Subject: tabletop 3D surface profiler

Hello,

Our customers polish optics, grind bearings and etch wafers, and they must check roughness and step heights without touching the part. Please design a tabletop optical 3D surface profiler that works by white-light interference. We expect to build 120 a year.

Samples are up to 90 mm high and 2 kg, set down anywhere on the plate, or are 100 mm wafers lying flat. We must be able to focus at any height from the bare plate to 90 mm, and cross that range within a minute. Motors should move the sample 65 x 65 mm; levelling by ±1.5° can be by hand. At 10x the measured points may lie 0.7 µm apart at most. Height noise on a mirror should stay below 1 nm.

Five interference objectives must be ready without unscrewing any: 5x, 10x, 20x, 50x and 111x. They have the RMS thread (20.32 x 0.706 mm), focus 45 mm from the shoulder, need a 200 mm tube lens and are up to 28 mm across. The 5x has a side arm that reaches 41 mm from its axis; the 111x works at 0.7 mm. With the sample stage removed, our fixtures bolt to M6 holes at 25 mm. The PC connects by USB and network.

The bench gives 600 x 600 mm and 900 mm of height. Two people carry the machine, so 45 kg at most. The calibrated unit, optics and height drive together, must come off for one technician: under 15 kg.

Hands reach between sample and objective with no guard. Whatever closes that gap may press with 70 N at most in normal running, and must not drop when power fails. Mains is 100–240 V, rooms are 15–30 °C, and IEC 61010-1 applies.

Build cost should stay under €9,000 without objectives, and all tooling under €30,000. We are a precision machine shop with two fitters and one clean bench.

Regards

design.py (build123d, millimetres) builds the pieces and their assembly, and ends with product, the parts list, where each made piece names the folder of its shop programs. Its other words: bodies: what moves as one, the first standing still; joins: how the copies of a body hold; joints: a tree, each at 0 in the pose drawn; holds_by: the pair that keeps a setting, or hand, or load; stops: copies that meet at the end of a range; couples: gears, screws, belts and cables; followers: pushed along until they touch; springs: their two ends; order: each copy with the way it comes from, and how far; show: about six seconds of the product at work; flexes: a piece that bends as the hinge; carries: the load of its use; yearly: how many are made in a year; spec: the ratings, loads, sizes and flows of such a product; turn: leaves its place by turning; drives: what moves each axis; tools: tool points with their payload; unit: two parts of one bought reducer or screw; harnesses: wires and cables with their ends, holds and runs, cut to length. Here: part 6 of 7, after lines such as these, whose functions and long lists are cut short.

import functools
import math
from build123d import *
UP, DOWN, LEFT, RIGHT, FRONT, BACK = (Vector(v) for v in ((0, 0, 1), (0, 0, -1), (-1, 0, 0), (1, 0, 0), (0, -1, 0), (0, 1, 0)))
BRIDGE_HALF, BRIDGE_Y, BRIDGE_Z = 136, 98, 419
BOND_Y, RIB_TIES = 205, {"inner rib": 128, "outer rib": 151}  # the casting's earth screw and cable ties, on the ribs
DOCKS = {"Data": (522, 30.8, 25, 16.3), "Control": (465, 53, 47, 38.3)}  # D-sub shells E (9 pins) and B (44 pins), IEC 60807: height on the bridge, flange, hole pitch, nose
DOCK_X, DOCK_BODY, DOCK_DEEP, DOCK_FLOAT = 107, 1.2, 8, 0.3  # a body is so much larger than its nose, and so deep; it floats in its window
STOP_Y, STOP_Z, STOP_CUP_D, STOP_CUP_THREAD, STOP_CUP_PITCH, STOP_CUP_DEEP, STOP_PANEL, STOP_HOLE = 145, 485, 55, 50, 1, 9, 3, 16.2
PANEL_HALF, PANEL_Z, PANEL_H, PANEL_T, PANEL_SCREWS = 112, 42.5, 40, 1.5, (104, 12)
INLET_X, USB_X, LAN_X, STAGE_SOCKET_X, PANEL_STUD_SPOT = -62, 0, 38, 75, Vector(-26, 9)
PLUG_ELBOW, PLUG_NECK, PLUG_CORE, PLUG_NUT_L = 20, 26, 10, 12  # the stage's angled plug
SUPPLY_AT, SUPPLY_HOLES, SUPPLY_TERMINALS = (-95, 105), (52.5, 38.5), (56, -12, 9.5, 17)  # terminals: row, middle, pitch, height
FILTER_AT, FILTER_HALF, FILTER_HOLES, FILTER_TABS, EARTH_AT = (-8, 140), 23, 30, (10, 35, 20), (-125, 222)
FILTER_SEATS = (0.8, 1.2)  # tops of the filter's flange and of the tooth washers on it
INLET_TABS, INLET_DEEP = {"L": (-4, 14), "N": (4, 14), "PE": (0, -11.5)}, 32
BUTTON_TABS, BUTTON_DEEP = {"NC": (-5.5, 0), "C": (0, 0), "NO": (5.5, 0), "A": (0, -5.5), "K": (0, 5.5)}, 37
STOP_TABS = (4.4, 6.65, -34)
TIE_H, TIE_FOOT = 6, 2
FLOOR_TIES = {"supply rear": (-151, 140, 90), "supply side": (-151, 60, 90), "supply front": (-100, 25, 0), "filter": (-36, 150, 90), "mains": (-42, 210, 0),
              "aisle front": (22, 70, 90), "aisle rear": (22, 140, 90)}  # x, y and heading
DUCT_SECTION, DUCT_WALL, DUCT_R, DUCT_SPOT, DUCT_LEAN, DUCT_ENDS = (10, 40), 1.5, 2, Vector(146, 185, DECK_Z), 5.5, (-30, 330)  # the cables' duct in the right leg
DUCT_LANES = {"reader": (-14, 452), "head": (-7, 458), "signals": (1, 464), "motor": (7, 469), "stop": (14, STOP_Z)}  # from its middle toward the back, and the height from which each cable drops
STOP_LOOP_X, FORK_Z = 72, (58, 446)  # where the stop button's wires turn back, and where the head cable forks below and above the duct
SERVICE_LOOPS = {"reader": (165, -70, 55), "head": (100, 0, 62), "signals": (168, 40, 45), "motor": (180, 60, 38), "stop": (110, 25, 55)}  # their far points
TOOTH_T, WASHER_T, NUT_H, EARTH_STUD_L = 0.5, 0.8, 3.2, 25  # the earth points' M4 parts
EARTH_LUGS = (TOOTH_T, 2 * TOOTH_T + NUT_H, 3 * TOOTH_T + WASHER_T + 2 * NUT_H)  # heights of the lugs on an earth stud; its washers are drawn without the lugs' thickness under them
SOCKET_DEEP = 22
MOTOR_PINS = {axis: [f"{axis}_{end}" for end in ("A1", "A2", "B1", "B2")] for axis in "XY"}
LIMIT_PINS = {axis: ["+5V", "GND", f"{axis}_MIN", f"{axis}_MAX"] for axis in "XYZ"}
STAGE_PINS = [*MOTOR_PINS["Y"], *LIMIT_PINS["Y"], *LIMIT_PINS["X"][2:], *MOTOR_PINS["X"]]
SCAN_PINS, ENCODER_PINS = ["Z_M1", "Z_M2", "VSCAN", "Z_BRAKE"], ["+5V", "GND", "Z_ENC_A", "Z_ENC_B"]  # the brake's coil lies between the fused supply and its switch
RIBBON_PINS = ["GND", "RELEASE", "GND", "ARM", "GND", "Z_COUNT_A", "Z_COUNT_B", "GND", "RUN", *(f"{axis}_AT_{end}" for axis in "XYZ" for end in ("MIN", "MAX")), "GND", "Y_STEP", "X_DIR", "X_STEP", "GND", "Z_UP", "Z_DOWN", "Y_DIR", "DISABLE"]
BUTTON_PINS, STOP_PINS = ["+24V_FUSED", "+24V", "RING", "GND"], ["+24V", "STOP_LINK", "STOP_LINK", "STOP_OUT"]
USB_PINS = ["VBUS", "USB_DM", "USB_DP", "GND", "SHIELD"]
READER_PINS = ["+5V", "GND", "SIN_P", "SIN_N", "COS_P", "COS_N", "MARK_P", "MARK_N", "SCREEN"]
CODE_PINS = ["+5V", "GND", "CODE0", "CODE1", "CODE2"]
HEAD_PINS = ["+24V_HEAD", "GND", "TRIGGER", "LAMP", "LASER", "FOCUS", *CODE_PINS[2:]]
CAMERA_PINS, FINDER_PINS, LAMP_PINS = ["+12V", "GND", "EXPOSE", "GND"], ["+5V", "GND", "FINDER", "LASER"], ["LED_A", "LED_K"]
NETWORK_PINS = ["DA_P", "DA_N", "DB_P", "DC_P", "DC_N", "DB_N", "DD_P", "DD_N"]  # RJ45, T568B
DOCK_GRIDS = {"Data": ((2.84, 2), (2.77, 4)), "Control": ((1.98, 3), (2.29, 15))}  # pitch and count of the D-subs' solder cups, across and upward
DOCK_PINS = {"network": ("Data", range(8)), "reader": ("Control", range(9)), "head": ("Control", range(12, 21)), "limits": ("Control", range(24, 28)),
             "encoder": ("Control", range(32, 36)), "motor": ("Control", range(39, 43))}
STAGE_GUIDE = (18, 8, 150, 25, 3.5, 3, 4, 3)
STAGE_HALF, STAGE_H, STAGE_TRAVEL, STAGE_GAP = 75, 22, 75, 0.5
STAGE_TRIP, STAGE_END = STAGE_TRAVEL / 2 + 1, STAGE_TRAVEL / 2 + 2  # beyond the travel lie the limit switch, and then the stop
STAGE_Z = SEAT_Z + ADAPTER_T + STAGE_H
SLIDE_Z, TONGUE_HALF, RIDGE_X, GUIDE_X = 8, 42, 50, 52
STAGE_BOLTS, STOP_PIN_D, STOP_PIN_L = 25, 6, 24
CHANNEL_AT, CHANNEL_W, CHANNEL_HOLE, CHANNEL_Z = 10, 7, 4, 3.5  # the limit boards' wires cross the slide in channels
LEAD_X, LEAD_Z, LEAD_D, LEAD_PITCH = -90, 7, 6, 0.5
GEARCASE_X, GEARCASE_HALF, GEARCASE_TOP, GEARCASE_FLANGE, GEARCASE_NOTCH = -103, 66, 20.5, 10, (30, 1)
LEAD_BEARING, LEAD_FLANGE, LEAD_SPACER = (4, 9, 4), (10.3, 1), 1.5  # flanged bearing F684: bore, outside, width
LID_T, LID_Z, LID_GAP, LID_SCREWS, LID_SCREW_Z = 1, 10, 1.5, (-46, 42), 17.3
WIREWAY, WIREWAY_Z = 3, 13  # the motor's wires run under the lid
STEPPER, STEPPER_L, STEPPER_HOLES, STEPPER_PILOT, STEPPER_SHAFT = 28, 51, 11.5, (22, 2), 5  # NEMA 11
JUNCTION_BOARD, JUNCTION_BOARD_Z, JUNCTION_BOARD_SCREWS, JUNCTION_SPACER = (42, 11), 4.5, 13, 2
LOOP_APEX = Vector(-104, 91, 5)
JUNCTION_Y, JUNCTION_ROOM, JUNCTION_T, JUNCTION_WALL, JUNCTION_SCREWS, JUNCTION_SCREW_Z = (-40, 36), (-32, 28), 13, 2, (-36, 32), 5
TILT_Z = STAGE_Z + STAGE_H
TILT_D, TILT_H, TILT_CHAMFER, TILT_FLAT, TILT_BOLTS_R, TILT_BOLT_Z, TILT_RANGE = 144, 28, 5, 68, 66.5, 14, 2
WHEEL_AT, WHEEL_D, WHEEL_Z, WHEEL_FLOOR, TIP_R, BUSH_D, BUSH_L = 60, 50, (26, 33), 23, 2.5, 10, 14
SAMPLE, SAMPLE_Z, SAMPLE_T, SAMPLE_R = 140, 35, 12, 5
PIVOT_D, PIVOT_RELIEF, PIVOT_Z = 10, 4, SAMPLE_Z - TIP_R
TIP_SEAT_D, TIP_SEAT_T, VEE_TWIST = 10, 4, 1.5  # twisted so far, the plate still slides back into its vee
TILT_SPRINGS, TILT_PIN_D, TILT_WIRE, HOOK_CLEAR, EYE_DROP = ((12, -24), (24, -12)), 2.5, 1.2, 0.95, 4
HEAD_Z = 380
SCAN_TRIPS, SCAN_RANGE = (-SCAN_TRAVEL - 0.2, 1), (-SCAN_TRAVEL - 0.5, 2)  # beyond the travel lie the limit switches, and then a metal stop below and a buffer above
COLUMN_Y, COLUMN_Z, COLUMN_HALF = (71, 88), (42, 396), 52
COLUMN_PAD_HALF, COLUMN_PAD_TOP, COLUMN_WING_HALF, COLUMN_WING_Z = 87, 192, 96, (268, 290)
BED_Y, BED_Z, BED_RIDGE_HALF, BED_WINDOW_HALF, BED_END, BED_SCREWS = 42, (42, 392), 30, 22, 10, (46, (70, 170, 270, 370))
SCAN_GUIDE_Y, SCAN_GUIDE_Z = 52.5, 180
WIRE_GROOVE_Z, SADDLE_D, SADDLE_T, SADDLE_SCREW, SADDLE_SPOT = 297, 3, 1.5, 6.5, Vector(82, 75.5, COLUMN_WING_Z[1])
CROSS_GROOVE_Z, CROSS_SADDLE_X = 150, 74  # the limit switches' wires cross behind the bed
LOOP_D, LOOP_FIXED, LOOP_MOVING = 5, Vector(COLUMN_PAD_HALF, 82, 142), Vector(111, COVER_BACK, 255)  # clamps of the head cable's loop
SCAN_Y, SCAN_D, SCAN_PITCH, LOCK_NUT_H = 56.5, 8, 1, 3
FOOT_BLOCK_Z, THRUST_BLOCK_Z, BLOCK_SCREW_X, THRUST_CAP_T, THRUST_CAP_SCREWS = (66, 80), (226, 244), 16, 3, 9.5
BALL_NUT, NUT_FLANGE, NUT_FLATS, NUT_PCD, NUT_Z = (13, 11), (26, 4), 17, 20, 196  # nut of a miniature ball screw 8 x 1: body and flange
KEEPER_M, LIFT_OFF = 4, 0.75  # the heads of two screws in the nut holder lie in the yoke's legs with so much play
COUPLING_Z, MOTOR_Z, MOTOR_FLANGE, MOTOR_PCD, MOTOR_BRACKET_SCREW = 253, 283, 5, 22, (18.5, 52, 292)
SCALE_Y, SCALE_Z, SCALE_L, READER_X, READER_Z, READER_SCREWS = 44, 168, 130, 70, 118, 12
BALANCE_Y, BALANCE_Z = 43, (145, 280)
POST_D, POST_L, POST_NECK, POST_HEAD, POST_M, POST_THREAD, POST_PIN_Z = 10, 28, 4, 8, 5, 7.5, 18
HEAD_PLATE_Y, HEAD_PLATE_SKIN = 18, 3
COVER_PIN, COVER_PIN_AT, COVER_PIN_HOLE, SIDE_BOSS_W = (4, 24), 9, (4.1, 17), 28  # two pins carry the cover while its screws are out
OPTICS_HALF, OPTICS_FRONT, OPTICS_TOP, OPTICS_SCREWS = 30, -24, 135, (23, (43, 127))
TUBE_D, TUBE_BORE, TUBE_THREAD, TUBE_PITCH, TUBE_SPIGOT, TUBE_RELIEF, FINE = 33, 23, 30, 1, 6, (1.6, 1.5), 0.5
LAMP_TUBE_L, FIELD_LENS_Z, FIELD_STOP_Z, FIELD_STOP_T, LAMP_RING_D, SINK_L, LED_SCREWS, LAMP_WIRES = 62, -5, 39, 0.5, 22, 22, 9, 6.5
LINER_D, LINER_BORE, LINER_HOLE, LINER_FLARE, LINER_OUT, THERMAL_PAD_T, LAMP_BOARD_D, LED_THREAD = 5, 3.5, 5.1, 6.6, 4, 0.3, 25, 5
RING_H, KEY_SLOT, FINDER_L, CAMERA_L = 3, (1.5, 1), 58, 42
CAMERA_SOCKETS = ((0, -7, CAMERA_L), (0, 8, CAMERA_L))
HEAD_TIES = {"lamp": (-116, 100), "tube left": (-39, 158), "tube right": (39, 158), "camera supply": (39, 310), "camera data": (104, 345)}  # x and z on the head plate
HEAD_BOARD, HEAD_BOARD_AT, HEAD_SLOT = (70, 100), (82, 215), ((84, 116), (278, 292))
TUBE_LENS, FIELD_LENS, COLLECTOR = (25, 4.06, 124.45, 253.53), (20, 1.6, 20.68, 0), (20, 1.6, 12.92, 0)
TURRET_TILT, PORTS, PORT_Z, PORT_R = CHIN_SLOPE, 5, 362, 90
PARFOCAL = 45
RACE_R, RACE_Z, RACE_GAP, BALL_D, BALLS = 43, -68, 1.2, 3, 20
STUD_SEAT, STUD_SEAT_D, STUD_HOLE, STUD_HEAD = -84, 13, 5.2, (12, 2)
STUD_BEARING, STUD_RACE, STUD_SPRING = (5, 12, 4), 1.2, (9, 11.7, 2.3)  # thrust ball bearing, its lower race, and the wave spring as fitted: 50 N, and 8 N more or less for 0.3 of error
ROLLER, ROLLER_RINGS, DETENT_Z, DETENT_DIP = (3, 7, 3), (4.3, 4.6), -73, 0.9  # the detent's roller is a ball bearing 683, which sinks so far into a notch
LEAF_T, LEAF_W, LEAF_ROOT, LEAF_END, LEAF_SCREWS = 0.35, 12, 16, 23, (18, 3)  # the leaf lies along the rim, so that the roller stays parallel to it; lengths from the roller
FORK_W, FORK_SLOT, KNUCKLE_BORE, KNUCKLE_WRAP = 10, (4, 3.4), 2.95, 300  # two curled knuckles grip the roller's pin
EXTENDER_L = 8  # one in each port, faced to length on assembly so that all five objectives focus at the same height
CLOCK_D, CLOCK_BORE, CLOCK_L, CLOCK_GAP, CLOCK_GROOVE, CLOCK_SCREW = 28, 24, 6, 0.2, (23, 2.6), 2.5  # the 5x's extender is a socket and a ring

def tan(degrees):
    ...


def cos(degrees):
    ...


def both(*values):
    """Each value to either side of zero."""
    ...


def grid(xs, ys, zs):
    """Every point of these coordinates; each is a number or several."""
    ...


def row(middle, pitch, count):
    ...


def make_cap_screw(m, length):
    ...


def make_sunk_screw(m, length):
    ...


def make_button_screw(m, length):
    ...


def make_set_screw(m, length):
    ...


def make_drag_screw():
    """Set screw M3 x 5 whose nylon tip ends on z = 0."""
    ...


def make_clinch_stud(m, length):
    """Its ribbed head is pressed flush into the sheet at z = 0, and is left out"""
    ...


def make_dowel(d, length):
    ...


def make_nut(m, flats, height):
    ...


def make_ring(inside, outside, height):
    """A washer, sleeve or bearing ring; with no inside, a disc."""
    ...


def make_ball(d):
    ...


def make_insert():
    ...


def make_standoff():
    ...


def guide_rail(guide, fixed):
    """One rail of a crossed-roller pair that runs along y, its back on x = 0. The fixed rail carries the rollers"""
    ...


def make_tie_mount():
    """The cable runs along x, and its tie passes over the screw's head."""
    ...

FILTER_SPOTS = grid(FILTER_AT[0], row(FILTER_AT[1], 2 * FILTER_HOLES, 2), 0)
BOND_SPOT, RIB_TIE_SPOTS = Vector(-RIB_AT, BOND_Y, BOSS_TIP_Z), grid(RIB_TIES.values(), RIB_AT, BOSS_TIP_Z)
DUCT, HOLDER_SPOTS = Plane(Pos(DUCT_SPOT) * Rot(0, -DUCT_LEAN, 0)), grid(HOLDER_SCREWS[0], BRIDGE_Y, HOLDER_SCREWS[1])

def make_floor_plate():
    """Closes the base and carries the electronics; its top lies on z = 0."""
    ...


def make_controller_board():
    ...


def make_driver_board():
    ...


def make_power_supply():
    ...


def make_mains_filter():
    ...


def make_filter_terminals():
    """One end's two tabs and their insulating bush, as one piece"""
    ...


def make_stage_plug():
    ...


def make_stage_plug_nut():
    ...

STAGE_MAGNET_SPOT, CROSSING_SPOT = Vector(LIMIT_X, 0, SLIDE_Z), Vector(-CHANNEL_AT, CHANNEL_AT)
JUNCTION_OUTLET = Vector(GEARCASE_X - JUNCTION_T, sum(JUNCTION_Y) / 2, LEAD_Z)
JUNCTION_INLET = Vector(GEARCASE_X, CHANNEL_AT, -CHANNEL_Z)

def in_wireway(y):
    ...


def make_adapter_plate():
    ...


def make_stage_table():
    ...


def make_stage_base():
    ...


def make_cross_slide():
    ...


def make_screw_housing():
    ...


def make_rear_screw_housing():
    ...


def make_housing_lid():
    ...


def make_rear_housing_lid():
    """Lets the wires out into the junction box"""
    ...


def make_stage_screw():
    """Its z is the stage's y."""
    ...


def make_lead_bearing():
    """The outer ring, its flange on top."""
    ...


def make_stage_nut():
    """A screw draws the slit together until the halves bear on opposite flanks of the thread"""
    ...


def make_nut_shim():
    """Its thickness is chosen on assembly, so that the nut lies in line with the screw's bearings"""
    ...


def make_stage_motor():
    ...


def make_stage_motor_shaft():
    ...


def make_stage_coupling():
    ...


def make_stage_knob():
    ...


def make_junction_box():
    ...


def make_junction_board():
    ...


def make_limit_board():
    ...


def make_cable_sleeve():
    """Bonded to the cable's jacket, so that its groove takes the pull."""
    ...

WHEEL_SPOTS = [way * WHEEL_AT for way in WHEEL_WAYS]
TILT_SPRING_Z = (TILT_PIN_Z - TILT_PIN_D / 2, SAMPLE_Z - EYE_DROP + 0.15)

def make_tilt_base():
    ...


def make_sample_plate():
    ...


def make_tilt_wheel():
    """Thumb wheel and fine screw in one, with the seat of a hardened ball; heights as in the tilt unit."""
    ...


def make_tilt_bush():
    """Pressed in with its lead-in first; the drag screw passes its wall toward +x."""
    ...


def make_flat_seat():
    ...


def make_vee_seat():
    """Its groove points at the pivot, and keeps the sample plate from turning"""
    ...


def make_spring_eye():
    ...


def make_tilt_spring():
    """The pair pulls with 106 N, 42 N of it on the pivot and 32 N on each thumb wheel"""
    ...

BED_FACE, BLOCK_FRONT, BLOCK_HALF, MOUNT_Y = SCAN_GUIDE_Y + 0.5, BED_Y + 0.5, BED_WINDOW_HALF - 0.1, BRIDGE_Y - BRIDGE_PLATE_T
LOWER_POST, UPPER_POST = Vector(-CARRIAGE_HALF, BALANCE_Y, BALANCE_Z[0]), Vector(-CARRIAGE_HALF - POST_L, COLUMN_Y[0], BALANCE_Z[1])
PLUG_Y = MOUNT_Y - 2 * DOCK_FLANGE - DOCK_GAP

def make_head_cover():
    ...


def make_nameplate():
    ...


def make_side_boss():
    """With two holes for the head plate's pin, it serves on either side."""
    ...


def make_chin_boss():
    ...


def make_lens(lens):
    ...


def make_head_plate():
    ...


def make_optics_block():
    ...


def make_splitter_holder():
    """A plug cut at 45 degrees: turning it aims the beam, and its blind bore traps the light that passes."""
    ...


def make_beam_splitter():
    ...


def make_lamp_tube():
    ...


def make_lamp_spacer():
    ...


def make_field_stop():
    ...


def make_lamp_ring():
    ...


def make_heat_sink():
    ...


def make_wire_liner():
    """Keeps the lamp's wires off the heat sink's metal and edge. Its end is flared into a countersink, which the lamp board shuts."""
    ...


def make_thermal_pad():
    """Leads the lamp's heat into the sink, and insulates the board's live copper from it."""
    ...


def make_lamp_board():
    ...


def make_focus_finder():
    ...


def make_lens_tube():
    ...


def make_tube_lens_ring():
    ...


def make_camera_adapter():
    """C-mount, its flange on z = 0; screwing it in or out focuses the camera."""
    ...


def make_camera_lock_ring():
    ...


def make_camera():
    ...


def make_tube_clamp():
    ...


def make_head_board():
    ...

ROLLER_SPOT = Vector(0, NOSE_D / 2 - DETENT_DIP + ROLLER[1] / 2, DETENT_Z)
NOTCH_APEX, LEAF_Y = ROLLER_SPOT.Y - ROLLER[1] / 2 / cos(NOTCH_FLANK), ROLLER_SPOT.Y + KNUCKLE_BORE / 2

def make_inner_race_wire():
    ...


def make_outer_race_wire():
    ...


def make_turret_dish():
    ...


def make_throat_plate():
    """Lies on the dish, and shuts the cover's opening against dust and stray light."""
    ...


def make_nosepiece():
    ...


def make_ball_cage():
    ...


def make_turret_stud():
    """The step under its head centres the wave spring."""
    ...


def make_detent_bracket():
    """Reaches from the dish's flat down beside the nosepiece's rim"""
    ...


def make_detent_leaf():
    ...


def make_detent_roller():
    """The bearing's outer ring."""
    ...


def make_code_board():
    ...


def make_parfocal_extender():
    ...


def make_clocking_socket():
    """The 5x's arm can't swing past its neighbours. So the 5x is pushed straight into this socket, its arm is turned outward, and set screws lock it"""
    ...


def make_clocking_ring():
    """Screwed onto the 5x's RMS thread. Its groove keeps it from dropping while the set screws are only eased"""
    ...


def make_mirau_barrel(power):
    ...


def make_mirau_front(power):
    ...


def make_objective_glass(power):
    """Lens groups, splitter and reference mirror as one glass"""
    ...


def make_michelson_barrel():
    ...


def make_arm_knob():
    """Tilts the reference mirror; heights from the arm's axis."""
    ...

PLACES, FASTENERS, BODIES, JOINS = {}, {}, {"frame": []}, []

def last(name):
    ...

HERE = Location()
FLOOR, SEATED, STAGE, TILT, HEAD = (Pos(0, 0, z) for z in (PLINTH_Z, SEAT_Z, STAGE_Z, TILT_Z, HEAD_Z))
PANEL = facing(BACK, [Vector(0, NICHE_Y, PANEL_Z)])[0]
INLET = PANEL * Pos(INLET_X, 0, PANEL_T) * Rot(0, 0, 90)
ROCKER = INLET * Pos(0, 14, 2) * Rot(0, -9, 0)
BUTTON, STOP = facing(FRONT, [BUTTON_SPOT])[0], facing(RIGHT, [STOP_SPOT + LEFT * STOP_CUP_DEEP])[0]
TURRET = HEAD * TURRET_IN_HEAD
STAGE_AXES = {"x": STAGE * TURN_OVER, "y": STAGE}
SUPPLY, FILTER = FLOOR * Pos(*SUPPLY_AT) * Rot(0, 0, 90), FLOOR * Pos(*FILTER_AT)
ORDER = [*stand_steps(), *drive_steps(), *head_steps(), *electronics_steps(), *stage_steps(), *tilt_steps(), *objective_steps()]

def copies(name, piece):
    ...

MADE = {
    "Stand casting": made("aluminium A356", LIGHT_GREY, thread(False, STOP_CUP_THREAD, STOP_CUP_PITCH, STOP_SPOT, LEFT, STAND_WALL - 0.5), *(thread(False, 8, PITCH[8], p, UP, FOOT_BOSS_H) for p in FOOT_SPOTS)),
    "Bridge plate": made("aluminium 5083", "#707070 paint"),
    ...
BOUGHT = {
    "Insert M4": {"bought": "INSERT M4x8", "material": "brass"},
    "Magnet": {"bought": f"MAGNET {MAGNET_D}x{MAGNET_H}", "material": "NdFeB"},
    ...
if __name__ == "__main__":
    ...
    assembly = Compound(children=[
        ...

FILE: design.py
        *copies("Head plate", make_head_plate()),  # Head plate
        *copies("Cover pin", make_dowel(*COVER_PIN)),  # Cover pin
        *copies("Sunk screw M5x16", make_sunk_screw(5, 16)),  # Sunk screw M5x16
        *copies("Optics block", make_optics_block()),  # Optics block
        *copies("Throat plate", make_throat_plate()),  # Throat plate
        *copies("Turret dish", make_turret_dish()),  # Turret dish
        *copies("Code board", make_code_board()),  # Code board
        *copies("Cap screw M2x5", make_cap_screw(2, 5)),  # Cap screw M2x5
        *copies("Inner race wire", make_inner_race_wire()),  # Inner race wire

        *copies("Outer race wire", make_outer_race_wire()),  # Outer race wire
        *copies("Ball cage", make_ball_cage()),  # Ball cage
        *copies("Turret ball", make_ball(BALL_D)),  # Turret ball
        *copies("Nosepiece", make_nosepiece()),  # Nosepiece
        *copies("Stud bearing", make_ring(STUD_HOLE, STUD_BEARING[1], STUD_BEARING[2] - STUD_RACE)),  # Stud bearing
        *copies("Stud bearing race", make_ring(STUD_BEARING[0], STUD_BEARING[1] - 0.2, STUD_RACE)),  # Stud bearing race
        *copies("Wave spring", make_ring(*STUD_SPRING)),  # Wave spring
        *copies("Turret stud", make_turret_stud()),  # Turret stud
        *copies("Detent leaf", make_detent_leaf()),  # Detent leaf
        *copies("Detent roller", make_detent_roller()),  # Detent roller
        *copies("Detent roller inner", make_ring(ROLLER[0], ROLLER_RINGS[0], ROLLER[2])),  # Detent roller inner
        *copies("Detent pin", make_dowel(ROLLER[0], FORK_W)),  # Detent pin
        *copies("Detent bracket", make_detent_bracket()),  # Detent bracket
        *copies("Cap screw M2x4", make_cap_screw(2, 4)),  # Cap screw M2x4
        *copies("Splitter holder", make_splitter_holder()),  # Splitter holder
        *copies("Beam splitter", make_beam_splitter()),  # Beam splitter
        *copies("Dichroic mirror", make_beam_splitter()),  # Dichroic mirror
        *copies("Laser filter", make_ring(0, 25, 2)),  # Laser filter
        *copies("Lamp tube", make_lamp_tube()),  # Lamp tube
        *copies("Field lens", make_lens(FIELD_LENS)),  # Field lens
        *copies("Lamp spacer", make_lamp_spacer()),  # Lamp spacer
        *copies("Field stop", make_field_stop()),  # Field stop
        *copies("Collector lens", make_lens(COLLECTOR)),  # Collector lens
        *copies("Lamp ring", make_lamp_ring()),  # Lamp ring
        *copies("Heat sink", make_heat_sink()),  # Heat sink
        *copies("Wire liner", make_wire_liner()),  # Wire liner
        *copies("Thermal pad", make_thermal_pad()),  # Thermal pad
        *copies("Lamp board", make_lamp_board()),  # Lamp board
        *copies("Focus finder", make_focus_finder()),  # Focus finder
        *copies("Lens tube", make_lens_tube()),  # Lens tube
        *copies("Tube lens", make_lens(TUBE_LENS)),  # Tube lens
        *copies("Tube lens ring", make_tube_lens_ring()),  # Tube lens ring
        *copies("Tube clamp", make_tube_clamp()),  # Tube clamp
        *copies("Camera adapter", make_camera_adapter()),  # Camera adapter
        *copies("Camera lock ring", make_camera_lock_ring()),  # Camera lock ring
        *copies("Camera", make_camera()),  # Camera
        *copies("Cap screw M4x45", make_cap_screw(4, 45)),  # Cap screw M4x45
        *copies("Set screw M4x6", make_set_screw(4, 6)),  # Set screw M4x6
        *copies("Standoff", make_standoff()),  # Standoff
        *copies("Head board", make_head_board()),  # Head board
        *copies("Cap screw M3x5", make_cap_screw(3, 5)),  # Cap screw M3x5
        *copies("Head cover", make_head_cover()),  # Head cover
        *copies("Side boss", make_side_boss()),  # Side boss
        *copies("Chin boss", make_chin_boss()),  # Chin boss
        *copies("Insert M4", make_insert()),  # Insert M4
        *copies("Nameplate", make_nameplate()),  # Nameplate
        *copies("Sunk screw M4x16", make_sunk_screw(4, 16)),  # Sunk screw M4x16
        *copies("Floor plate", make_floor_plate()),  # Floor plate
        *copies("Power supply", make_power_supply()),  # Power supply
        *copies("Mains filter", make_mains_filter()),  # Mains filter
        *copies("Filter terminals", make_filter_terminals()),  # Filter terminals
        *copies("Button screw M3x6", make_button_screw(3, 6)),  # Button screw M3x6
        *copies("Earth stud", make_clinch_stud(4, EARTH_STUD_L)),  # Earth stud
        *copies("Earth screw", make_button_screw(4, 8)),  # Earth screw
        *copies("Tooth washer", make_ring(4.3, 8, TOOTH_T)),  # Tooth washer
        *copies("Tooth washer M3", make_ring(3.2, 6, 0.4)),  # Tooth washer M3
        *copies("Tie mount", make_tie_mount()),  # Tie mount
        *copies("Nut M4", make_nut(4, 7, NUT_H)),  # Nut M4
        *copies("Washer M4", make_ring(4.3, 9, WASHER_T)),  # Washer M4
        *copies("Controller board", make_controller_board()),  # Controller board
        *copies("Driver board", make_driver_board()),  # Driver board
        *copies("Adapter plate", make_adapter_plate()),  # Adapter plate
        *copies("Cap screw M6x16", make_cap_screw(6, 16)),  # Cap screw M6x16
        *copies("Cross slide", make_cross_slide()),  # Cross slide
        *copies("Stop pin", make_dowel(STOP_PIN_D, STOP_PIN_L)),  # Stop pin
        *copies("Stage guide", guide_rail(STAGE_GUIDE, True)),  # Stage guide
        *copies("Stage runner", guide_rail(STAGE_GUIDE, False)),  # Stage runner
        *copies("Stage base", make_stage_base()),  # Stage base
        *copies("Button screw M4x10", make_button_screw(4, 10)),  # Button screw M4x10
        *copies("Nut shim", make_nut_shim()),  # Nut shim
        *copies("Set screw M3x5", make_set_screw(3, 5)),  # Set screw M3x5
        *copies("Stage nut", make_stage_nut()),  # Stage nut
        *copies("Cap screw M2.5x25", make_cap_screw(2.5, 25)),  # Cap screw M2.5x25
        *copies("Rear screw housing", make_rear_screw_housing()),  # Rear screw housing
        *copies("Cap screw M3x30", make_cap_screw(3, 30)),  # Cap screw M3x30
        *copies("Stage screw", make_stage_screw()),  # Stage screw
        *copies("Lead bearing outer", make_lead_bearing()),  # Lead bearing outer
        *copies("Lead bearing inner", make_ring(LEAD_BEARING[0], 5.6, LEAD_BEARING[2])),  # Lead bearing inner
        *copies("Bearing spacer", make_ring(4.05, 5.5, LEAD_SPACER)),  # Bearing spacer
        *copies("Thin nut M4", make_nut(4, 7, 2)),  # Thin nut M4
        *copies("Stage coupling", make_stage_coupling()),  # Stage coupling
        *copies("Stage motor", make_stage_motor()),  # Stage motor
        *copies("Stage motor shaft", make_stage_motor_shaft()),  # Stage motor shaft
        *copies("Cap screw M2.5x50", make_cap_screw(2.5, 50)),  # Cap screw M2.5x50
        *copies("Stage knob", make_stage_knob()),  # Stage knob
        *copies("Set screw M3x10", make_set_screw(3, 10)),  # Set screw M3x10
        *copies("Rear housing lid", make_rear_housing_lid()),  # Rear housing lid
        *copies("Button screw M2.5x4", make_button_screw(2.5, 4)),  # Button screw M2.5x4
        *copies("Stage table", make_stage_table()),  # Stage table
        *copies("Screw housing", make_screw_housing()),  # Screw housing
        *copies("Housing lid", make_housing_lid()),  # Housing lid
        *copies("Limit board", make_limit_board()),  # Limit board
        *copies("Board spacer", make_ring(2.2, 4, JUNCTION_SPACER)),  # Board spacer
        *copies("Junction board", make_junction_board()),  # Junction board
        *copies("Junction box", make_junction_box()),  # Junction box
        *copies("Cap screw M2.5x10", make_cap_screw(2.5, 10)),  # Cap screw M2.5x10
        *copies("Cable sleeve", make_cable_sleeve()),  # Cable sleeve
        *copies("Stage plug", make_stage_plug()),  # Stage plug
        *copies("Stage plug nut", make_stage_plug_nut()),  # Stage plug nut
        *copies("Tilt base", make_tilt_base()),  # Tilt base
        *copies("Tilt bush", make_tilt_bush()),  # Tilt bush
        *copies("Drag screw", make_drag_screw()),  # Drag screw
        *copies("Tip ball", make_ball(2 * TIP_R)),  # Tip ball
        *copies("Tilt wheel", make_tilt_wheel()),  # Tilt wheel
        *copies("Spring pin", make_dowel(TILT_PIN_D, 16)),  # Spring pin
        *copies("Pivot ball", make_ball(PIVOT_D)),  # Pivot ball
        *copies("Sample plate", make_sample_plate()),  # Sample plate
        *copies("Vee seat", make_vee_seat()),  # Vee seat
        *copies("Flat seat", make_flat_seat()),  # Flat seat
        *copies("Spring eye", make_spring_eye()),  # Spring eye
        *copies("Tilt spring", make_tilt_spring()),  # Tilt spring
        *copies("Parfocal extender", make_parfocal_extender()),  # Parfocal extender
        *copies("Clocking socket", make_clocking_socket()),  # Clocking socket
        *copies("Clocking ring", make_clocking_ring()),  # Clocking ring
        *copies("Set screw M2.5x3", make_set_screw(CLOCK_SCREW, 3)),  # Set screw M2.5x3
        *copies("Objective 5x", make_michelson_barrel()),  # Objective 5x
        *copies("Objective glass 5x", make_objective_glass(5)),  # Objective glass 5x
        *copies("Arm knob", make_arm_knob()),  # Arm knob
        *copies("Objective 10x", make_mirau_barrel(10)),  # Objective 10x
        *copies("Objective front 10x", make_mirau_front(10)),  # Objective front 10x
        *copies("Objective glass 10x", make_objective_glass(10)),  # Objective glass 10x
        *copies("Objective 20x", make_mirau_barrel(20)),  # Objective 20x
        *copies("Objective front 20x", make_mirau_front(20)),  # Objective front 20x
        *copies("Objective glass 20x", make_objective_glass(20)),  # Objective glass 20x
        *copies("Objective 50x", make_mirau_barrel(50)),  # Objective 50x
        *copies("Objective front 50x", make_mirau_front(50)),  # Objective front 50x
        *copies("Objective glass 50x", make_objective_glass(50)),  # Objective glass 50x
        *copies("Objective 111x", make_mirau_barrel(111)),  # Objective 111x
        *copies("Objective front 111x", make_mirau_front(111)),  # Objective front 111x
        *copies("Objective glass 111x", make_objective_glass(111)),  # Objective glass 111x
    ])

TURRET_AXIS = list(Plane(TURRET).z_dir)
WHEEL_TURN = 360 * round(WHEEL_AT * tan(TILT_RANGE)) / LEAD_PITCH



CORES = ("white", "brown", "green", "yellow", "grey", "pink", "blue", "red", "black", "violet", "grey-pink", "red-blue", "white-green", "brown-green")  # DIN 47100
WIRES = ("red", "black", "orange", "yellow", "white", "grey", "violet", "blue", "brown", "pink")
MAINS, EARTH = {"L": "0.75 mm2 brown", "N": "0.75 mm2 blue"}, "0.75 mm2 green-yellow"


def placed(frame, *points):
    return [Plane(frame).from_local_coords(Vector(p)) for p in points]


def aimed(frame, way):
    return placed(frame, way)[0] - frame.position


def on_board(name, ref, copy=1, **more):
    return {"board": f"{name} board-{copy}", "ref": ref, **more}


def terminals(on, by, frame, spots, out, **more):
    """A wire end at each spot of a frame."""
    spots = placed(frame, *spots)
    return {"on": on, "by": by, "at": sum(spots, Vector()) / len(spots), "out": aimed(frame, out), **({"pins": dict(enumerate(spots, 1))} if spots[1:] else {}), **more}


def tied(name, d, aside=0):
    k = [*RIB_TIES, "dock", *HEAD_TIES, "optics", *FLOOR_TIES].index(name)
    at = PLACES["Tie mount"][k]
    return {"tie": f"Tie mount-{k + 1}", "at": placed(at, (0, aside, TIE_H + d / 2))[0], "along": aimed(at, RIGHT)}


def docked(half, *groups):
    """Wire ends in the solder cups of a D-sub; those of a plug rise toward its bracket's tie."""
    name = DOCK_PINS[groups[0]][0]
    (across, upward), (y, out) = DOCK_GRIDS[name], (MOUNT_Y + DOCK_DEEP, BACK) if half == "socket" else (PLUG_Y - DOCK_DEEP, (FRONT + UP).normalized())
    cups = [Vector(x, y, z) for z in row(DOCKS[name][0], *upward) for x in row(DOCK_X, *across)]
    return terminals(f"{name} {half}-1", "solder", HERE, [cups[k] for one in groups for k in DOCK_PINS[one][1]], out)


def in_lane(name, z):
    return DUCT.from_local_coords((0, DUCT_LANES[name][0], (z - DUCT_SPOT.Z) / cos(DUCT_LEAN)))


def down_leg(name, lane, after, a, b, rib, lengths, first=(), cover=None, **more):
    """A harness from the bridge down its lane to a tie on the rib. From there a service loop, which lets the floor plate down by 100, leads to a board. Only its straight stretch lies in the duct"""
    covered = {"cover": cover} if cover else {}
    return {
        "name": name, "after": after, "ends": {"a": a, "b": b}, "holds": {"rib": rib},
        "runs": [{"via": ["a", lengths[0], *first, in_lane(lane, DUCT_LANES[lane][1]), in_lane(lane, rib["at"].Z), "rib"], "in": "Leg duct-1", **covered},
                 {"via": ["rib", lengths[1], SERVICE_LOOPS[lane], "b"], **covered}], **more,
    }


def saddled(name, k, d):
    at = PLACES[name][k - 1]
    return {"by": f"{name}-{k}", "at": placed(at, UP * d / 2)[0], "along": aimed(at, RIGHT), "after": f"{name}-{k}"}


def glued(on, frame, spot, way):
    return {"by": "glue", "on": on, "at": placed(frame, spot)[0], "along": aimed(frame, way)}


def wires(nets, size, amps, a="a", b="b"):
    """Pin to pin; size has a place for the colour."""
    return [[net, f"{a}.{k + 1}", f"{b}.{k + 1}", size.format(WIRES[k % len(WIRES)]), amps] for k, net in enumerate(nets)]


def cable(kind, d, nets, amps, a="a", b="b", colours=CORES):
    return {"kind": kind, "d": d, "from": a, "to": b, "cores": [[net, str(k), str(k), colour, amps] for k, (net, colour) in enumerate(zip(nets, colours), 1)]}


def lead(name, after, a, b, via, cover=None, **more):
    """A harness without branches."""
    return {"name": name, "after": after, "ends": {"a": a, "b": b}, "runs": [{"via": ["a", *via, "b"], **({"cover": cover} if cover else {})}], **more}


def mains_harnesses():
    along, middle, pitch, high = SUPPLY_TERMINALS
    clamps, laid = grid(along, row(middle, pitch, 7), high), "Driver board-1"

    def supply(*ks):
        return terminals("Power supply-1", "fork", SUPPLY, [clamps[k] for k in ks], RIGHT, row=UP)

    def inlet(*tabs):
        return terminals("Mains inlet-1", "spade 4.8", INLET, [(*INLET_TABS[tab], 6 - INLET_DEEP) for tab in tabs], DOWN)

    def can(way):
        return terminals(f"Filter terminals-{1 if way == BACK else 2}", "spade 6.3", FILTER, grid(both(FILTER_TABS[0]), way.Y * (FILTER_TABS[1] - 7), FILTER_TABS[2]), way)

    def stud(z, way):
        return terminals("Earth stud-1", "ring M4", FLOOR, [(*EARTH_AT, z)], way, row=UP)

    def both_cores(tag):
        return [[net + tag, f"a.{k}", f"b.{k}", size, 1.2] for k, (net, size) in enumerate(MAINS.items(), 1)]

    earth = [["PE", "a.1", "b.1", EARTH]]
    return [
        lead("Mains", laid, inlet(*MAINS), can(BACK), [130, (-100, 205, 50), "tie", 56], "sleeve", holds={"tie": tied("mains", 5.3)}, wires=both_cores("")),
        lead("Filtered mains", laid, can(FRONT), supply(0, 1), [110, (-24, 85, 32), "tie", 85, (-44, 192, 30)], "sleeve", holds={"tie": tied("filter", 5.3)}, wires=both_cores(" filtered")),
        lead("Inlet earth", laid, inlet("PE"), stud(EARTH_LUGS[0], RIGHT), [150], wires=earth),
        {  # the link to the supply's minus earths the 24 V side
            "name": "Supply earth", "after": laid, "ends": {"a": stud(EARTH_LUGS[1], FRONT), "b": supply(2), "minus": supply(3)},
            "runs": [["a", 75, "b"], ["b", 55, "minus"]], "wires": [*earth, ["PE>GND", "b.1", "minus.1", EARTH]],
        },
        lead("Filter earth", laid, terminals(last("Button screw M3x6"), "ring M3", FLOOR, [FILTER_SPOTS[1] + UP * FILTER_SEATS[1]], LEFT, row=UP), stud(EARTH_LUGS[1], (RIGHT + FRONT).normalized()), [115], wires=earth),
        lead("Stand earth", "Earth screw-1", terminals("Earth screw-1", "ring M4", HERE, [BOND_SPOT + DOWN * EARTH_LUGS[0]], LEFT, row=DOWN), stud(EARTH_LUGS[2], LEFT), [200], wires=earth),
        lead("Panel earth", laid, terminals("Panel earth stud-1", "ring M4", PANEL, [PANEL_STUD_SPOT + DOWN * EARTH_LUGS[0]], FRONT, row=FRONT), stud(EARTH_LUGS[2], (RIGHT + BACK).normalized()), [190], wires=earth),
        lead("24 V", laid, supply(5, 4), on_board("Controller", "J1"), [115, (-128, 188, 32), "rear", 81, "side", 75, "front", 125],
             holds={at: tied(f"supply {at}", 4) for at in ("rear", "side", "front")}, wires=wires(["+24V_IN", "GND"], "0.75 mm2 {}", 3)),
    ]


def control_harnesses():
    laid, pins = "Driver board-1", [BUTTON_TABS[tab] for tab in ("C", "NO", "A", "K")]
    button = terminals("Power switch-1", "solder", BUTTON, [(*p, -BUTTON_DEEP) for p in pins], DOWN)
    stop = terminals("Stop contacts-1", "solder", STOP, grid(both(STOP_TABS[0]), both(STOP_TABS[1]), STOP_TABS[2]), DOWN, after="Stop contacts-1")
    usb = terminals("USB socket-1", "USB-A", PANEL, [(USB_X, 0, PANEL_T - SOCKET_DEEP)], DOWN, row=RIGHT)
    stage = terminals("Stage socket-1", "solder", PANEL, grid(row(STAGE_SOCKET_X, 2, 4), row(0, 2, 4), PANEL_T - SOCKET_DEEP)[: len(STAGE_PINS)], DOWN)
    return [
        lead("Driver supply", laid, on_board("Controller", "J3"), on_board("Driver", "J1"), [90], "twisted", wires=wires(["+24V", "GND"], "AWG22 {}", 1.4)),
        lead("Ribbon", laid, on_board("Controller", "J4", exit=BACK), on_board("Driver", "J2", exit=FRONT), [65], cables=[{"kind": f"ribbon {len(RIBBON_PINS)}-way", "from": "a", "to": "b", "amps": 0.1}]),
        lead("Front button", "Power switch nut-1", button, on_board("Controller", "J2"), [190], wires=wires(BUTTON_PINS, "AWG22 {}", 2)),
        down_leg("Stop button", "stop", "@stop", stop, on_board("Driver", "J3"), tied("inner rib", 4.3, 2.2), (658, 170),
                 grid(STOP_LOOP_X, (STOP_Y, in_lane("stop", STOP_Z).Y), STOP_Z), "sleeve", wires=wires(STOP_PINS, "AWG22 {}", 1.2)),
        lead("USB", laid, on_board("Controller", "J5"), usb, [115, "front", 71, "rear", 148], holds={at: tied(f"aisle {at}", 3.5) for at in ("front", "rear")},
             cables=[cable("USB cable", 3.5, USB_PINS, 0.01, colours=("red", "white", "green", "black", "grey"))]),
        lead("Stage socket", laid, on_board("Driver", "J6"), stage, [170], "sleeve", wires=wires(STAGE_PINS, "AWG26 {} PTFE", 0.67)),
    ]


def stage_harnesses():
    """The y motor's wires loop round the rear left corner, and meet the x motor's, the limit boards' and the stage cable on the junction board."""
    x, y, laid = *STAGE_AXES.values(), "Junction board-1"
    entry, mouth, leads = in_wireway(LID_SCREWS[0]), in_wireway(GEARCASE_HALF - 4), grid(LEAD_X - STEPPER / 2, 2.5 - GEARCASE_HALF - STEPPER_L, row(WIREWAY_Z, 1, 4))
    motors = [terminals(f"Stage motor-{k}", "lead", at, leads, LEFT) for k, at in enumerate((x, y), 1)]
    outside = {"via": ["a", 72, "entry"], "cover": "sleeve"}  # from the motor's rear cap along its side into the open wireway
    near, far = (Vector(-CHANNEL_AT, to, CHANNEL_Z) for to in (CHANNEL_AT + 12, STAGE_HALF - 6))
    return [
        {
            "name": "X motor", "after": laid, "ends": {"a": motors[0], "b": on_board("Junction", "J2")}, "holds": {"entry": {**glued("Rear screw housing-1", x, entry, BACK), "after": "Stage motor-1"}},
            "runs": [outside, ["entry", 42, *placed(x, in_wireway(JUNCTION_ROOM[0])), "b"]], "wires": wires(MOTOR_PINS["X"], "AWG28 {} PTFE", 0.67),
        },
        {
            "name": "Y motor", "after": laid, "ends": {"a": motors[1], "b": on_board("Junction", "J3")},
            "holds": {"entry": {**glued("Screw housing-1", y, entry, BACK), "after": "Stage motor-2"}, "upper": glued("Screw housing-1", y, mouth, BACK), "lower": glued("Rear screw housing-1", x, mouth, FRONT)},
            "runs": [outside, ["entry", mouth.Y - entry.Y, "upper"], {"via": ["upper", 85, *placed(y, LOOP_APEX), "lower"], "cover": "sleeve"}, ["lower", 60, *placed(x, in_wireway(JUNCTION_ROOM[1])), "b"]],
            "wires": wires(MOTOR_PINS["Y"], "AWG28 {} PTFE", 0.67),
        },
        {
            "name": "Stage limits", "after": laid,
            "ends": {"X": on_board("Limit", "J1", 1, after="Limit board-2"), "Y": on_board("Limit", "J1", 2, after="Limit board-2"), "b": on_board("Junction", "J4")},
            "holds": {"near": {**glued("Cross slide-1", y, near, BACK), "after": "Limit board-2"}, "far": {**glued("Cross slide-1", y, far, BACK), "after": "Limit board-2"}},
            "runs": [["X", 37, *placed(y, CROSSING_SPOT), "near"], ["Y", 29, "near"], ["near", far.Y - near.Y, "far"], {"via": ["far", 55, *placed(x, JUNCTION_INLET), "b"], "cover": "sleeve"}],
            "wires": [[net if k < 2 else f"{net[2:]}>{net}", f"{axis}.{k + 1}", f"b.{k + first}", f"AWG30 {WIRES[k]} PTFE", 0.01] for axis, first in (("Y", 1), ("X", 5)) for k, net in enumerate(LIMIT_PINS[axis])],
        },
        {
            "name": "Stage cable", "after": "Cable sleeve-1",
            "ends": {"a": on_board("Junction", "J1", after=laid), "b": {"by": "strip", "body": "cross slide", "at": placed(x, JUNCTION_OUTLET)[0], "along": BACK},
                     "plug": terminals("Stage socket-1", "M12 17", PLACES["Stage plug"][0], [(0, -PLUG_NECK, PLUG_ELBOW)], FRONT, drawn="Stage plug-1", after="Stage plug-1")},
            "holds": {"sleeve": {"by": "Cable sleeve-1", "at": placed(x, JUNCTION_OUTLET + LEFT * 8)[0], "along": BACK}},
            "runs": [["a", 9, "b"], ["b", 8, "sleeve", 240, "plug"]],
            "wires": [[net, f"a.{k}", f"b.{k}", f"0.08 mm2 {colour}", 0.67] for k, (net, colour) in enumerate(zip(STAGE_PINS, CORES), 1)],
            "cables": [cable("14x0.08 robot cable", 5.5, STAGE_PINS, 0.67, "b", "plug")],
        },
    ]


def reader_cable():
    """Its last core is the screen's drain wire."""
    return cable("4x2x0.05 screened cable", SADDLE_D, READER_PINS, 0.1)


def network_cable(a, b):
    return cable("Cat6 slim flex cable", 2.8, NETWORK_PINS, 0.01, a, b, ("white-orange", "orange", "white-green", "blue", "white-blue", "green", "white-brown", "brown"))


def leg_harnesses():
    """From the bridge's two sockets to the boards and the connector panel."""
    laid, forks = "Control socket-1", {name: {"at": in_lane("head", z), "along": -DUCT.z_dir} for name, z in zip(("lower fork", "upper fork"), FORK_Z)}

    def plug(board, ref):
        return on_board(board, ref, fitted_in_place=True)

    return [
        down_leg("Leg scale", "reader", laid, docked("socket", "reader"), plug("Controller", "J6"), tied("outer rib", SADDLE_D, 3.4), (544, 210), cables=[reader_cable()]),
        down_leg("Leg signals", "signals", laid, docked("socket", "limits", "encoder"), plug("Driver", "J4"), tied("outer rib", 3.4), (600, 170), cover="sleeve", wires=wires(LIMIT_PINS["Z"] + ENCODER_PINS, "AWG28 {} PTFE", 0.03)),
        down_leg("Leg motor", "motor", laid, docked("socket", "motor"), plug("Driver", "J5"), tied("outer rib", 2.5, -3.2), (620, 170),
                 [(DOCK_X, BRIDGE_Y + 30, DUCT_LANES["motor"][1])], cover="twisted", wires=wires(SCAN_PINS, "AWG26 {} PTFE", 0.2)),
        {
            "name": "Leg head cable", "after": laid,
            "ends": {"a": docked("socket", "head"), "b": plug("Controller", "J7"), "data": docked("socket", "network"),
                     "network": terminals("Network socket-1", "RJ45", PANEL, [(LAN_X, 0, PANEL_T - SOCKET_DEEP)], DOWN, row=RIGHT, fitted_in_place=True)},
            "holds": {**forks, "rib": tied("inner rib", 3.5, -2.2)},
            "runs": [["a", 95, in_lane("head", DUCT_LANES["head"][1]), "upper fork"], ["data", 145, in_lane("head", DOCKS["Data"][0]), "upper fork"],
                     {"via": ["upper fork", 390, "lower fork"], "in": "Leg duct-1", "cover": "braid"}, ["lower fork", 110, "rib", 175, SERVICE_LOOPS["head"], "b"], ["lower fork", 205, "network"]],
            "wires": wires(HEAD_PINS, "AWG26 {} PTFE", 0.5), "cables": [network_cable("data", "network")],
        },
    ]


def drive_harnesses():
    """All end in the plugs behind the drive, so that head and drive come off the stand as one module."""
    laid, behind, motor_tie = "@plugs", COLUMN_Y[0] + 4, tied("dock", 3.4, -4.7)
    motor = terminals("Scan motor-1", "lead", HEAD, grid(row(0, 1, 8), SCAN_Y + 12.5, MOTOR_Z + 78), BACK)
    limits = {end: terminals(f"Limit switch-{k + 1}", "lead", PLACES["Limit switch"][k], grid(row(0, 1, 3), -5, 1.5), FRONT) for k, end in enumerate(("lower", "upper"))}
    reader = terminals("Read head-1", "lead", HEAD, [(READER_X, SCALE_Y, READER_Z + READER_SCREWS + 6)], UP)
    return [
        {
            "name": "Scan motor", "after": laid, "ends": {"a": motor, "b": docked("plug", "motor", "encoder")}, "holds": {"wing": saddled("Cable saddle", 1, SADDLE_D), "dock": motor_tie},
            "runs": [["a", 135, *placed(HEAD, (BED_RIDGE_HALF - 2, behind + 1, MOTOR_Z + 35), (COLUMN_HALF - 3, behind, WIRE_GROOVE_Z)), "wing"],
                     {"via": ["wing", 197, (motor_tie["at"].X, behind, HEAD_Z + COLUMN_WING_Z[0]), "dock"], "cover": "sleeve"}, ["dock", 25, "b"]],
            "wires": wires(SCAN_PINS + ENCODER_PINS, "AWG28 {} PTFE", 0.2),
        },
        {
            "name": "Scan limits", "after": laid, "ends": {**limits, "b": docked("plug", "limits")},
            "holds": {"left": saddled("Cable saddle", 2, SADDLE_D), "right": saddled("Cable saddle", 3, SADDLE_D), "dock": tied("dock", 3, 4.7)},
            "runs": [["lower", 60, "left"], ["upper", 70, "left"], {"via": ["left", 149, *placed(HEAD, *grid(both(COLUMN_HALF), behind - 1, CROSS_GROOVE_Z)), "right", 50, "dock"], "cover": "sleeve"}, ["dock", 33, "b"]],
            "wires": [[LIMIT_PINS["Z"][pin], f"{end}.{k}", f"b.{pin + 1}", f"AWG28 {WIRES[pin]} PTFE", 0.01] for end, out in zip(limits, (2, 3)) for k, pin in enumerate((0, 1, out), 1)],
        },
        lead("Read head", laid, reader, docked("plug", "reader"), [84, "dock", 51], holds={"dock": tied("dock", SADDLE_D, 1.6)}, cables=[reader_cable()]),
    ]

def head_harnesses():
    """The head cable hangs in a U between head plate and column plate, with the camera's data cable in it."""
    laid, camera, (moving, fixed) = "Head board-1", PLACES["Camera"][0], (saddled("Loop clamp", k, LOOP_D) for k in (2, 1))
    bottom, slot = (moving["at"] + fixed["at"]) / 2, (LOOP_MOVING.X - 4, HEAD_PLATE_Y, HEAD_Z + sum(HEAD_SLOT[1]) / 2)
    return [
        {
            "name": "Head cable", "after": laid,
            "ends": {"a": on_board("Head", "J1"), "camera": terminals("Camera-1", "RJ45", camera, [CAMERA_SOCKETS[0]], UP, row=RIGHT),
                     **{end: {**docked("plug", pins), "after": "@plugs"} for end, pins in (("b", "head"), ("data", "network"))}},
            "holds": {"plate": tied("camera data", 2.8), "moving": moving, "fixed": fixed, "dock": {**tied("dock", 3.2, -1.5), "after": "@plugs"}},
            "runs": [["a", 85, "moving"], ["camera", 145, "plate", 95, slot, "moving"], {"via": ["moving", 216, (bottom.X, bottom.Y, fixed["at"].Z - 38), "fixed"], "cover": "braid"},
                     ["fixed", 55, "dock", 43, "b"], ["fixed", 100, fixed["at"] + Vector(-4, -30, 32), "data"]],
            "wires": wires(HEAD_PINS, "AWG26 {} PTFE", 0.5), "cables": [network_cable("camera", "data")],
        },
        lead("Camera supply", laid, terminals("Camera-1", "M8 4", camera, [CAMERA_SOCKETS[1]], UP, exit=RIGHT), on_board("Head", "J2"), [90, "tie", 85],
             holds={"tie": tied("camera supply", 3.5)}, cables=[cable("4x0.14 cable", 3.5, CAMERA_PINS, 0.25)]),
        lead("Focus finder", laid, terminals("Focus finder-1", "lead", PLACES["Focus finder"][0], grid(row(0, 1.2, len(FINDER_PINS)), 0, FINDER_L), UP), on_board("Head", "J3"), [100], "sleeve", wires=wires(FINDER_PINS, "AWG26 {} PTFE", 0.2)),
        lead("Turret code", laid, on_board("Code", "J1", after="Code board-1"), on_board("Head", "J4"), [75, "block", 100, "plate", 70], "sleeve",
             holds={"block": tied("optics", 2.5), "plate": tied("tube right", 2.5)}, wires=wires(CODE_PINS, "AWG28 {} PTFE", 0.02)),
        lead("Lamp", laid, on_board("Lamp", "J1", out=LEFT, after="Lamp board-1"), on_board("Head", "J5", fitted_in_place=True),
             [92, *placed(PLACES["Heat sink"][0], (0, LAMP_WIRES, SINK_L + LINER_OUT), (0, -TUBE_D / 2, SINK_L + 8)), "rim", 110, "tie", 145, *placed(HEAD, (0, OPTICS_FRONT, HEAD_TIES["tube left"][1] + 35))], "sleeve",
             holds={"rim": tied("lamp", 2), "tie": tied("tube left", 2)}, wires=wires(LAMP_PINS, "AWG26 {} PTFE", 0.7)),
    ]


def plain(value):
    """Nested lists and dictionaries, with their vectors as lists."""
    if isinstance(value, dict):
        return {str(k): plain(v) for k, v in value.items()}
    return [plain(v) for v in value] if isinstance(value, (list, tuple, Vector)) else round(value, 4) if isinstance(value, float) else value


product = {
    "name": "Tabletop optical 3D surface profiler",
    "yearly": 120,
    "pieces": {**{name: {"folder": name.lower().replace(" ", "_"), **how} for name, how in MADE.items()}, **BOUGHT, **FASTENERS},
    "bodies": BODIES,
    "joins": JOINS,  # "glue" on a thread is locking compound, and "press" on an insert is heat-setting
    "joints": [
        {"name": "z axis", "type": "slide", "on": "frame", "moves": "z nut", "at": [0, SCAN_Y, HEAD_Z + NUT_Z], "axis": [0, 0, 1], "range": list(SCAN_RANGE)},
        # The head rests on the nut by its weight, and lands on a sample or a finger with 58 N at most. The nut then needs 0.37 s to take up the keepers' play;
        # in that time scale and encoder disagree, and the controller stops it. The head can't drop or be thrown further than this play: 0.04 J.
        {"name": "lift-off", "type": "slide", "on": "z nut", "moves": "head", "at": [0, SCAN_Y, HEAD_Z + SCAN_GUIDE_Z], "axis": [0, 0, 1], "range": [0, LIFT_OFF]},
        {"name": "z screw", "type": "hinge", "on": "frame", "moves": "z rotor", "at": [0, SCAN_Y, HEAD_Z + THRUST_BLOCK_Z[1]], "axis": [0, 0, 1]},
        {"name": "turret", "type": "hinge", "on": "head", "moves": "turret", "at": list((TURRET * Pos(0, 0, RACE_Z)).position), "axis": TURRET_AXIS, "holds_by": ["Detent roller-1", "Nosepiece-1"]},
        {"name": "detent", "type": "hinge", "on": "head", "moves": "detent", "at": list((TURRET * Pos(LEAF_ROOT, LEAF_Y, DETENT_Z)).position), "axis": [-v for v in TURRET_AXIS], "range": [0, 4], "flexes": "Detent leaf-1"},
        {"name": "detent roller", "type": "hinge", "on": "detent", "moves": "detent roller", "at": list((TURRET * Pos(ROLLER_SPOT)).position), "axis": TURRET_AXIS},
        {"name": "x axis", "type": "slide", "on": "frame", "moves": "cross slide", "at": [0, 0, STAGE_Z - SLIDE_Z], "axis": [1, 0, 0], "range": both(STAGE_END)},
        {"name": "x screw", "type": "hinge", "on": "cross slide", "moves": "x rotor", "at": [0, -LEAD_X, STAGE_Z - LEAD_Z], "axis": [1, 0, 0]},
        {"name": "y axis", "type": "slide", "on": "cross slide", "moves": "table", "at": [0, 0, STAGE_Z + SLIDE_Z], "axis": [0, 1, 0], "range": both(STAGE_END)},
        {"name": "y screw", "type": "hinge", "on": "cross slide", "moves": "y rotor", "at": [LEAD_X, 0, STAGE_Z + LEAD_Z], "axis": [0, 1, 0]},
        {"name": "level", "type": "ball", "on": "table", "moves": "sample plate", "at": [0, 0, TILT_Z + PIVOT_Z], "axis": [0, 0, 1], "range": {"tilt": both(TILT_RANGE), "lean": both(TILT_RANGE), "turn": both(VEE_TWIST)}},
        # The thumb wheels' range is the rated tilt; they can be turned on until they meet the base or the plate
        *({"name": wheel, "type": "screw", "on": "table", "moves": wheel, "at": list(spot + UP * (TILT_Z + WHEEL_FLOOR)), "axis": [0, 0, 1], "pitch": LEAD_PITCH, "range": both(WHEEL_TURN), "holds_by": [f"Drag screw-{k}", f"Tilt wheel-{k}"]}
          for k, (wheel, spot) in enumerate(zip(("front wheel", "side wheel"), WHEEL_SPOTS), 1)),
        {"name": "power", "type": "slide", "on": "frame", "moves": "power button", "at": list(BUTTON.position), "axis": [0, 1, 0], "range": [0, 3]},
        {"name": "stop", "type": "slide", "on": "frame", "moves": "stop button", "at": list(STOP.position), "axis": [-1, 0, 0], "range": [0, 4]},
        {"name": "mains", "type": "hinge", "on": "frame", "moves": "mains rocker", "at": list(ROCKER.position), "axis": list(Plane(INLET).y_dir), "range": [0, 18]},
    ],
    "stops": [
        *({"joint": "z axis", "at": end, "between": ["Nut yoke-1", stop]} for end, stop in zip(SCAN_RANGE, ("Foot block-1", "End buffer-1"))),
        *({"joint": "lift-off", "at": end, "between": ["Nut yoke-1", stop]} for end, stop in ((0, "Nut holder-1"), (LIFT_OFF, "Cap screw M4x6-1"))),
        *({"joint": f"{axis} axis", "at": end, "between": ["Stop pin-1", plate]} for axis, plate in (("x", "Stage base-1"), ("y", "Stage table-1")) for end in both(STAGE_END)),
    ],
    "couples": [
        {"follows": "z screw", "drive": "z axis", "ratio": -360 / SCAN_PITCH, "between": ["Scan screw-1", "Scan nut-1"], "unit": True},
        {"follows": "x screw", "drive": "x axis", "ratio": 360 / LEAD_PITCH, "between": ["Stage screw-1", "Stage nut-1"]},
        {"follows": "y screw", "drive": "y axis", "ratio": -360 / LEAD_PITCH, "between": ["Stage screw-2", "Stage nut-2"]},
    ],
    "followers": [
        {"joint": "level.lean", "between": ["Vee seat-1", "Tip ball-1"], "toward": -1},
        {"joint": "level.tilt", "between": ["Flat seat-1", "Tip ball-2"], "toward": 1},
        {"joint": "detent", "between": ["Detent roller-1", "Nosepiece-1"], "toward": -1},
    ],
    "springs": [
        # The balance spring takes 15 to 33 N of the head's 73; the rest keeps the head on the nut, and the nut on one flank.
        {"copy": "Balance spring-1", "from": ["frame", [UPPER_POST.X, BALANCE_Y, HEAD_Z + BALANCE_Z[1] + POST_NECK / 2]], "to": ["head", [UPPER_POST.X, BALANCE_Y, HEAD_Z + BALANCE_Z[0] - POST_NECK / 2]]},
        *({"copy": f"Tilt spring-{k}", "from": ["table", [*p, TILT_Z + TILT_SPRING_Z[0]]], "to": ["sample plate", [*p, TILT_Z + TILT_SPRING_Z[1]]]} for k, p in enumerate(TILT_SPRINGS, 1)),
    ],
    # Force = 2 pi x torque x efficiency / lead; the ball screw gives 0.9, and the stage's M6 x 0.5 give 0.14 and lock themselves.
    # The driver board holds the stage's motors to 0.2 A, and so to 0.036 N m: they push with 63 N at most.
    # The driver board limits the scan motor to 0.07 N m upward, and to 0.015 N m downward: with the keepers closed, motor and weight press with 143 N at most.
    # One count of its encoder is 11 nm, and its rotor makes 47 rpm in a scan of 17 micron a second.
    "drives": [
        {"joint": "z axis", "by": ["Scan motor-1", "Scan motor shaft-1"], "rated": 210, "peak": 400, "speed": 2, "brake": True},
        *({"joint": f"{axis} axis", "by": [f"Stage motor-{k}", f"Stage motor shaft-{k}"], "rated": 30, "peak": 63, "speed": 5, "brake": False} for k, axis in enumerate(STAGE_AXES, 1)),
    ],
    "tools": [
        {"on": "Sample plate-1", "at": [0, 0, TILT_Z + SAMPLE_Z + SAMPLE_T], "payload_kg": 3},
        {"on": "Optics block-1", "at": [0, 0, PORT_Z - EXTENDER_L - PARFOCAL], "payload_kg": 0},
    ],
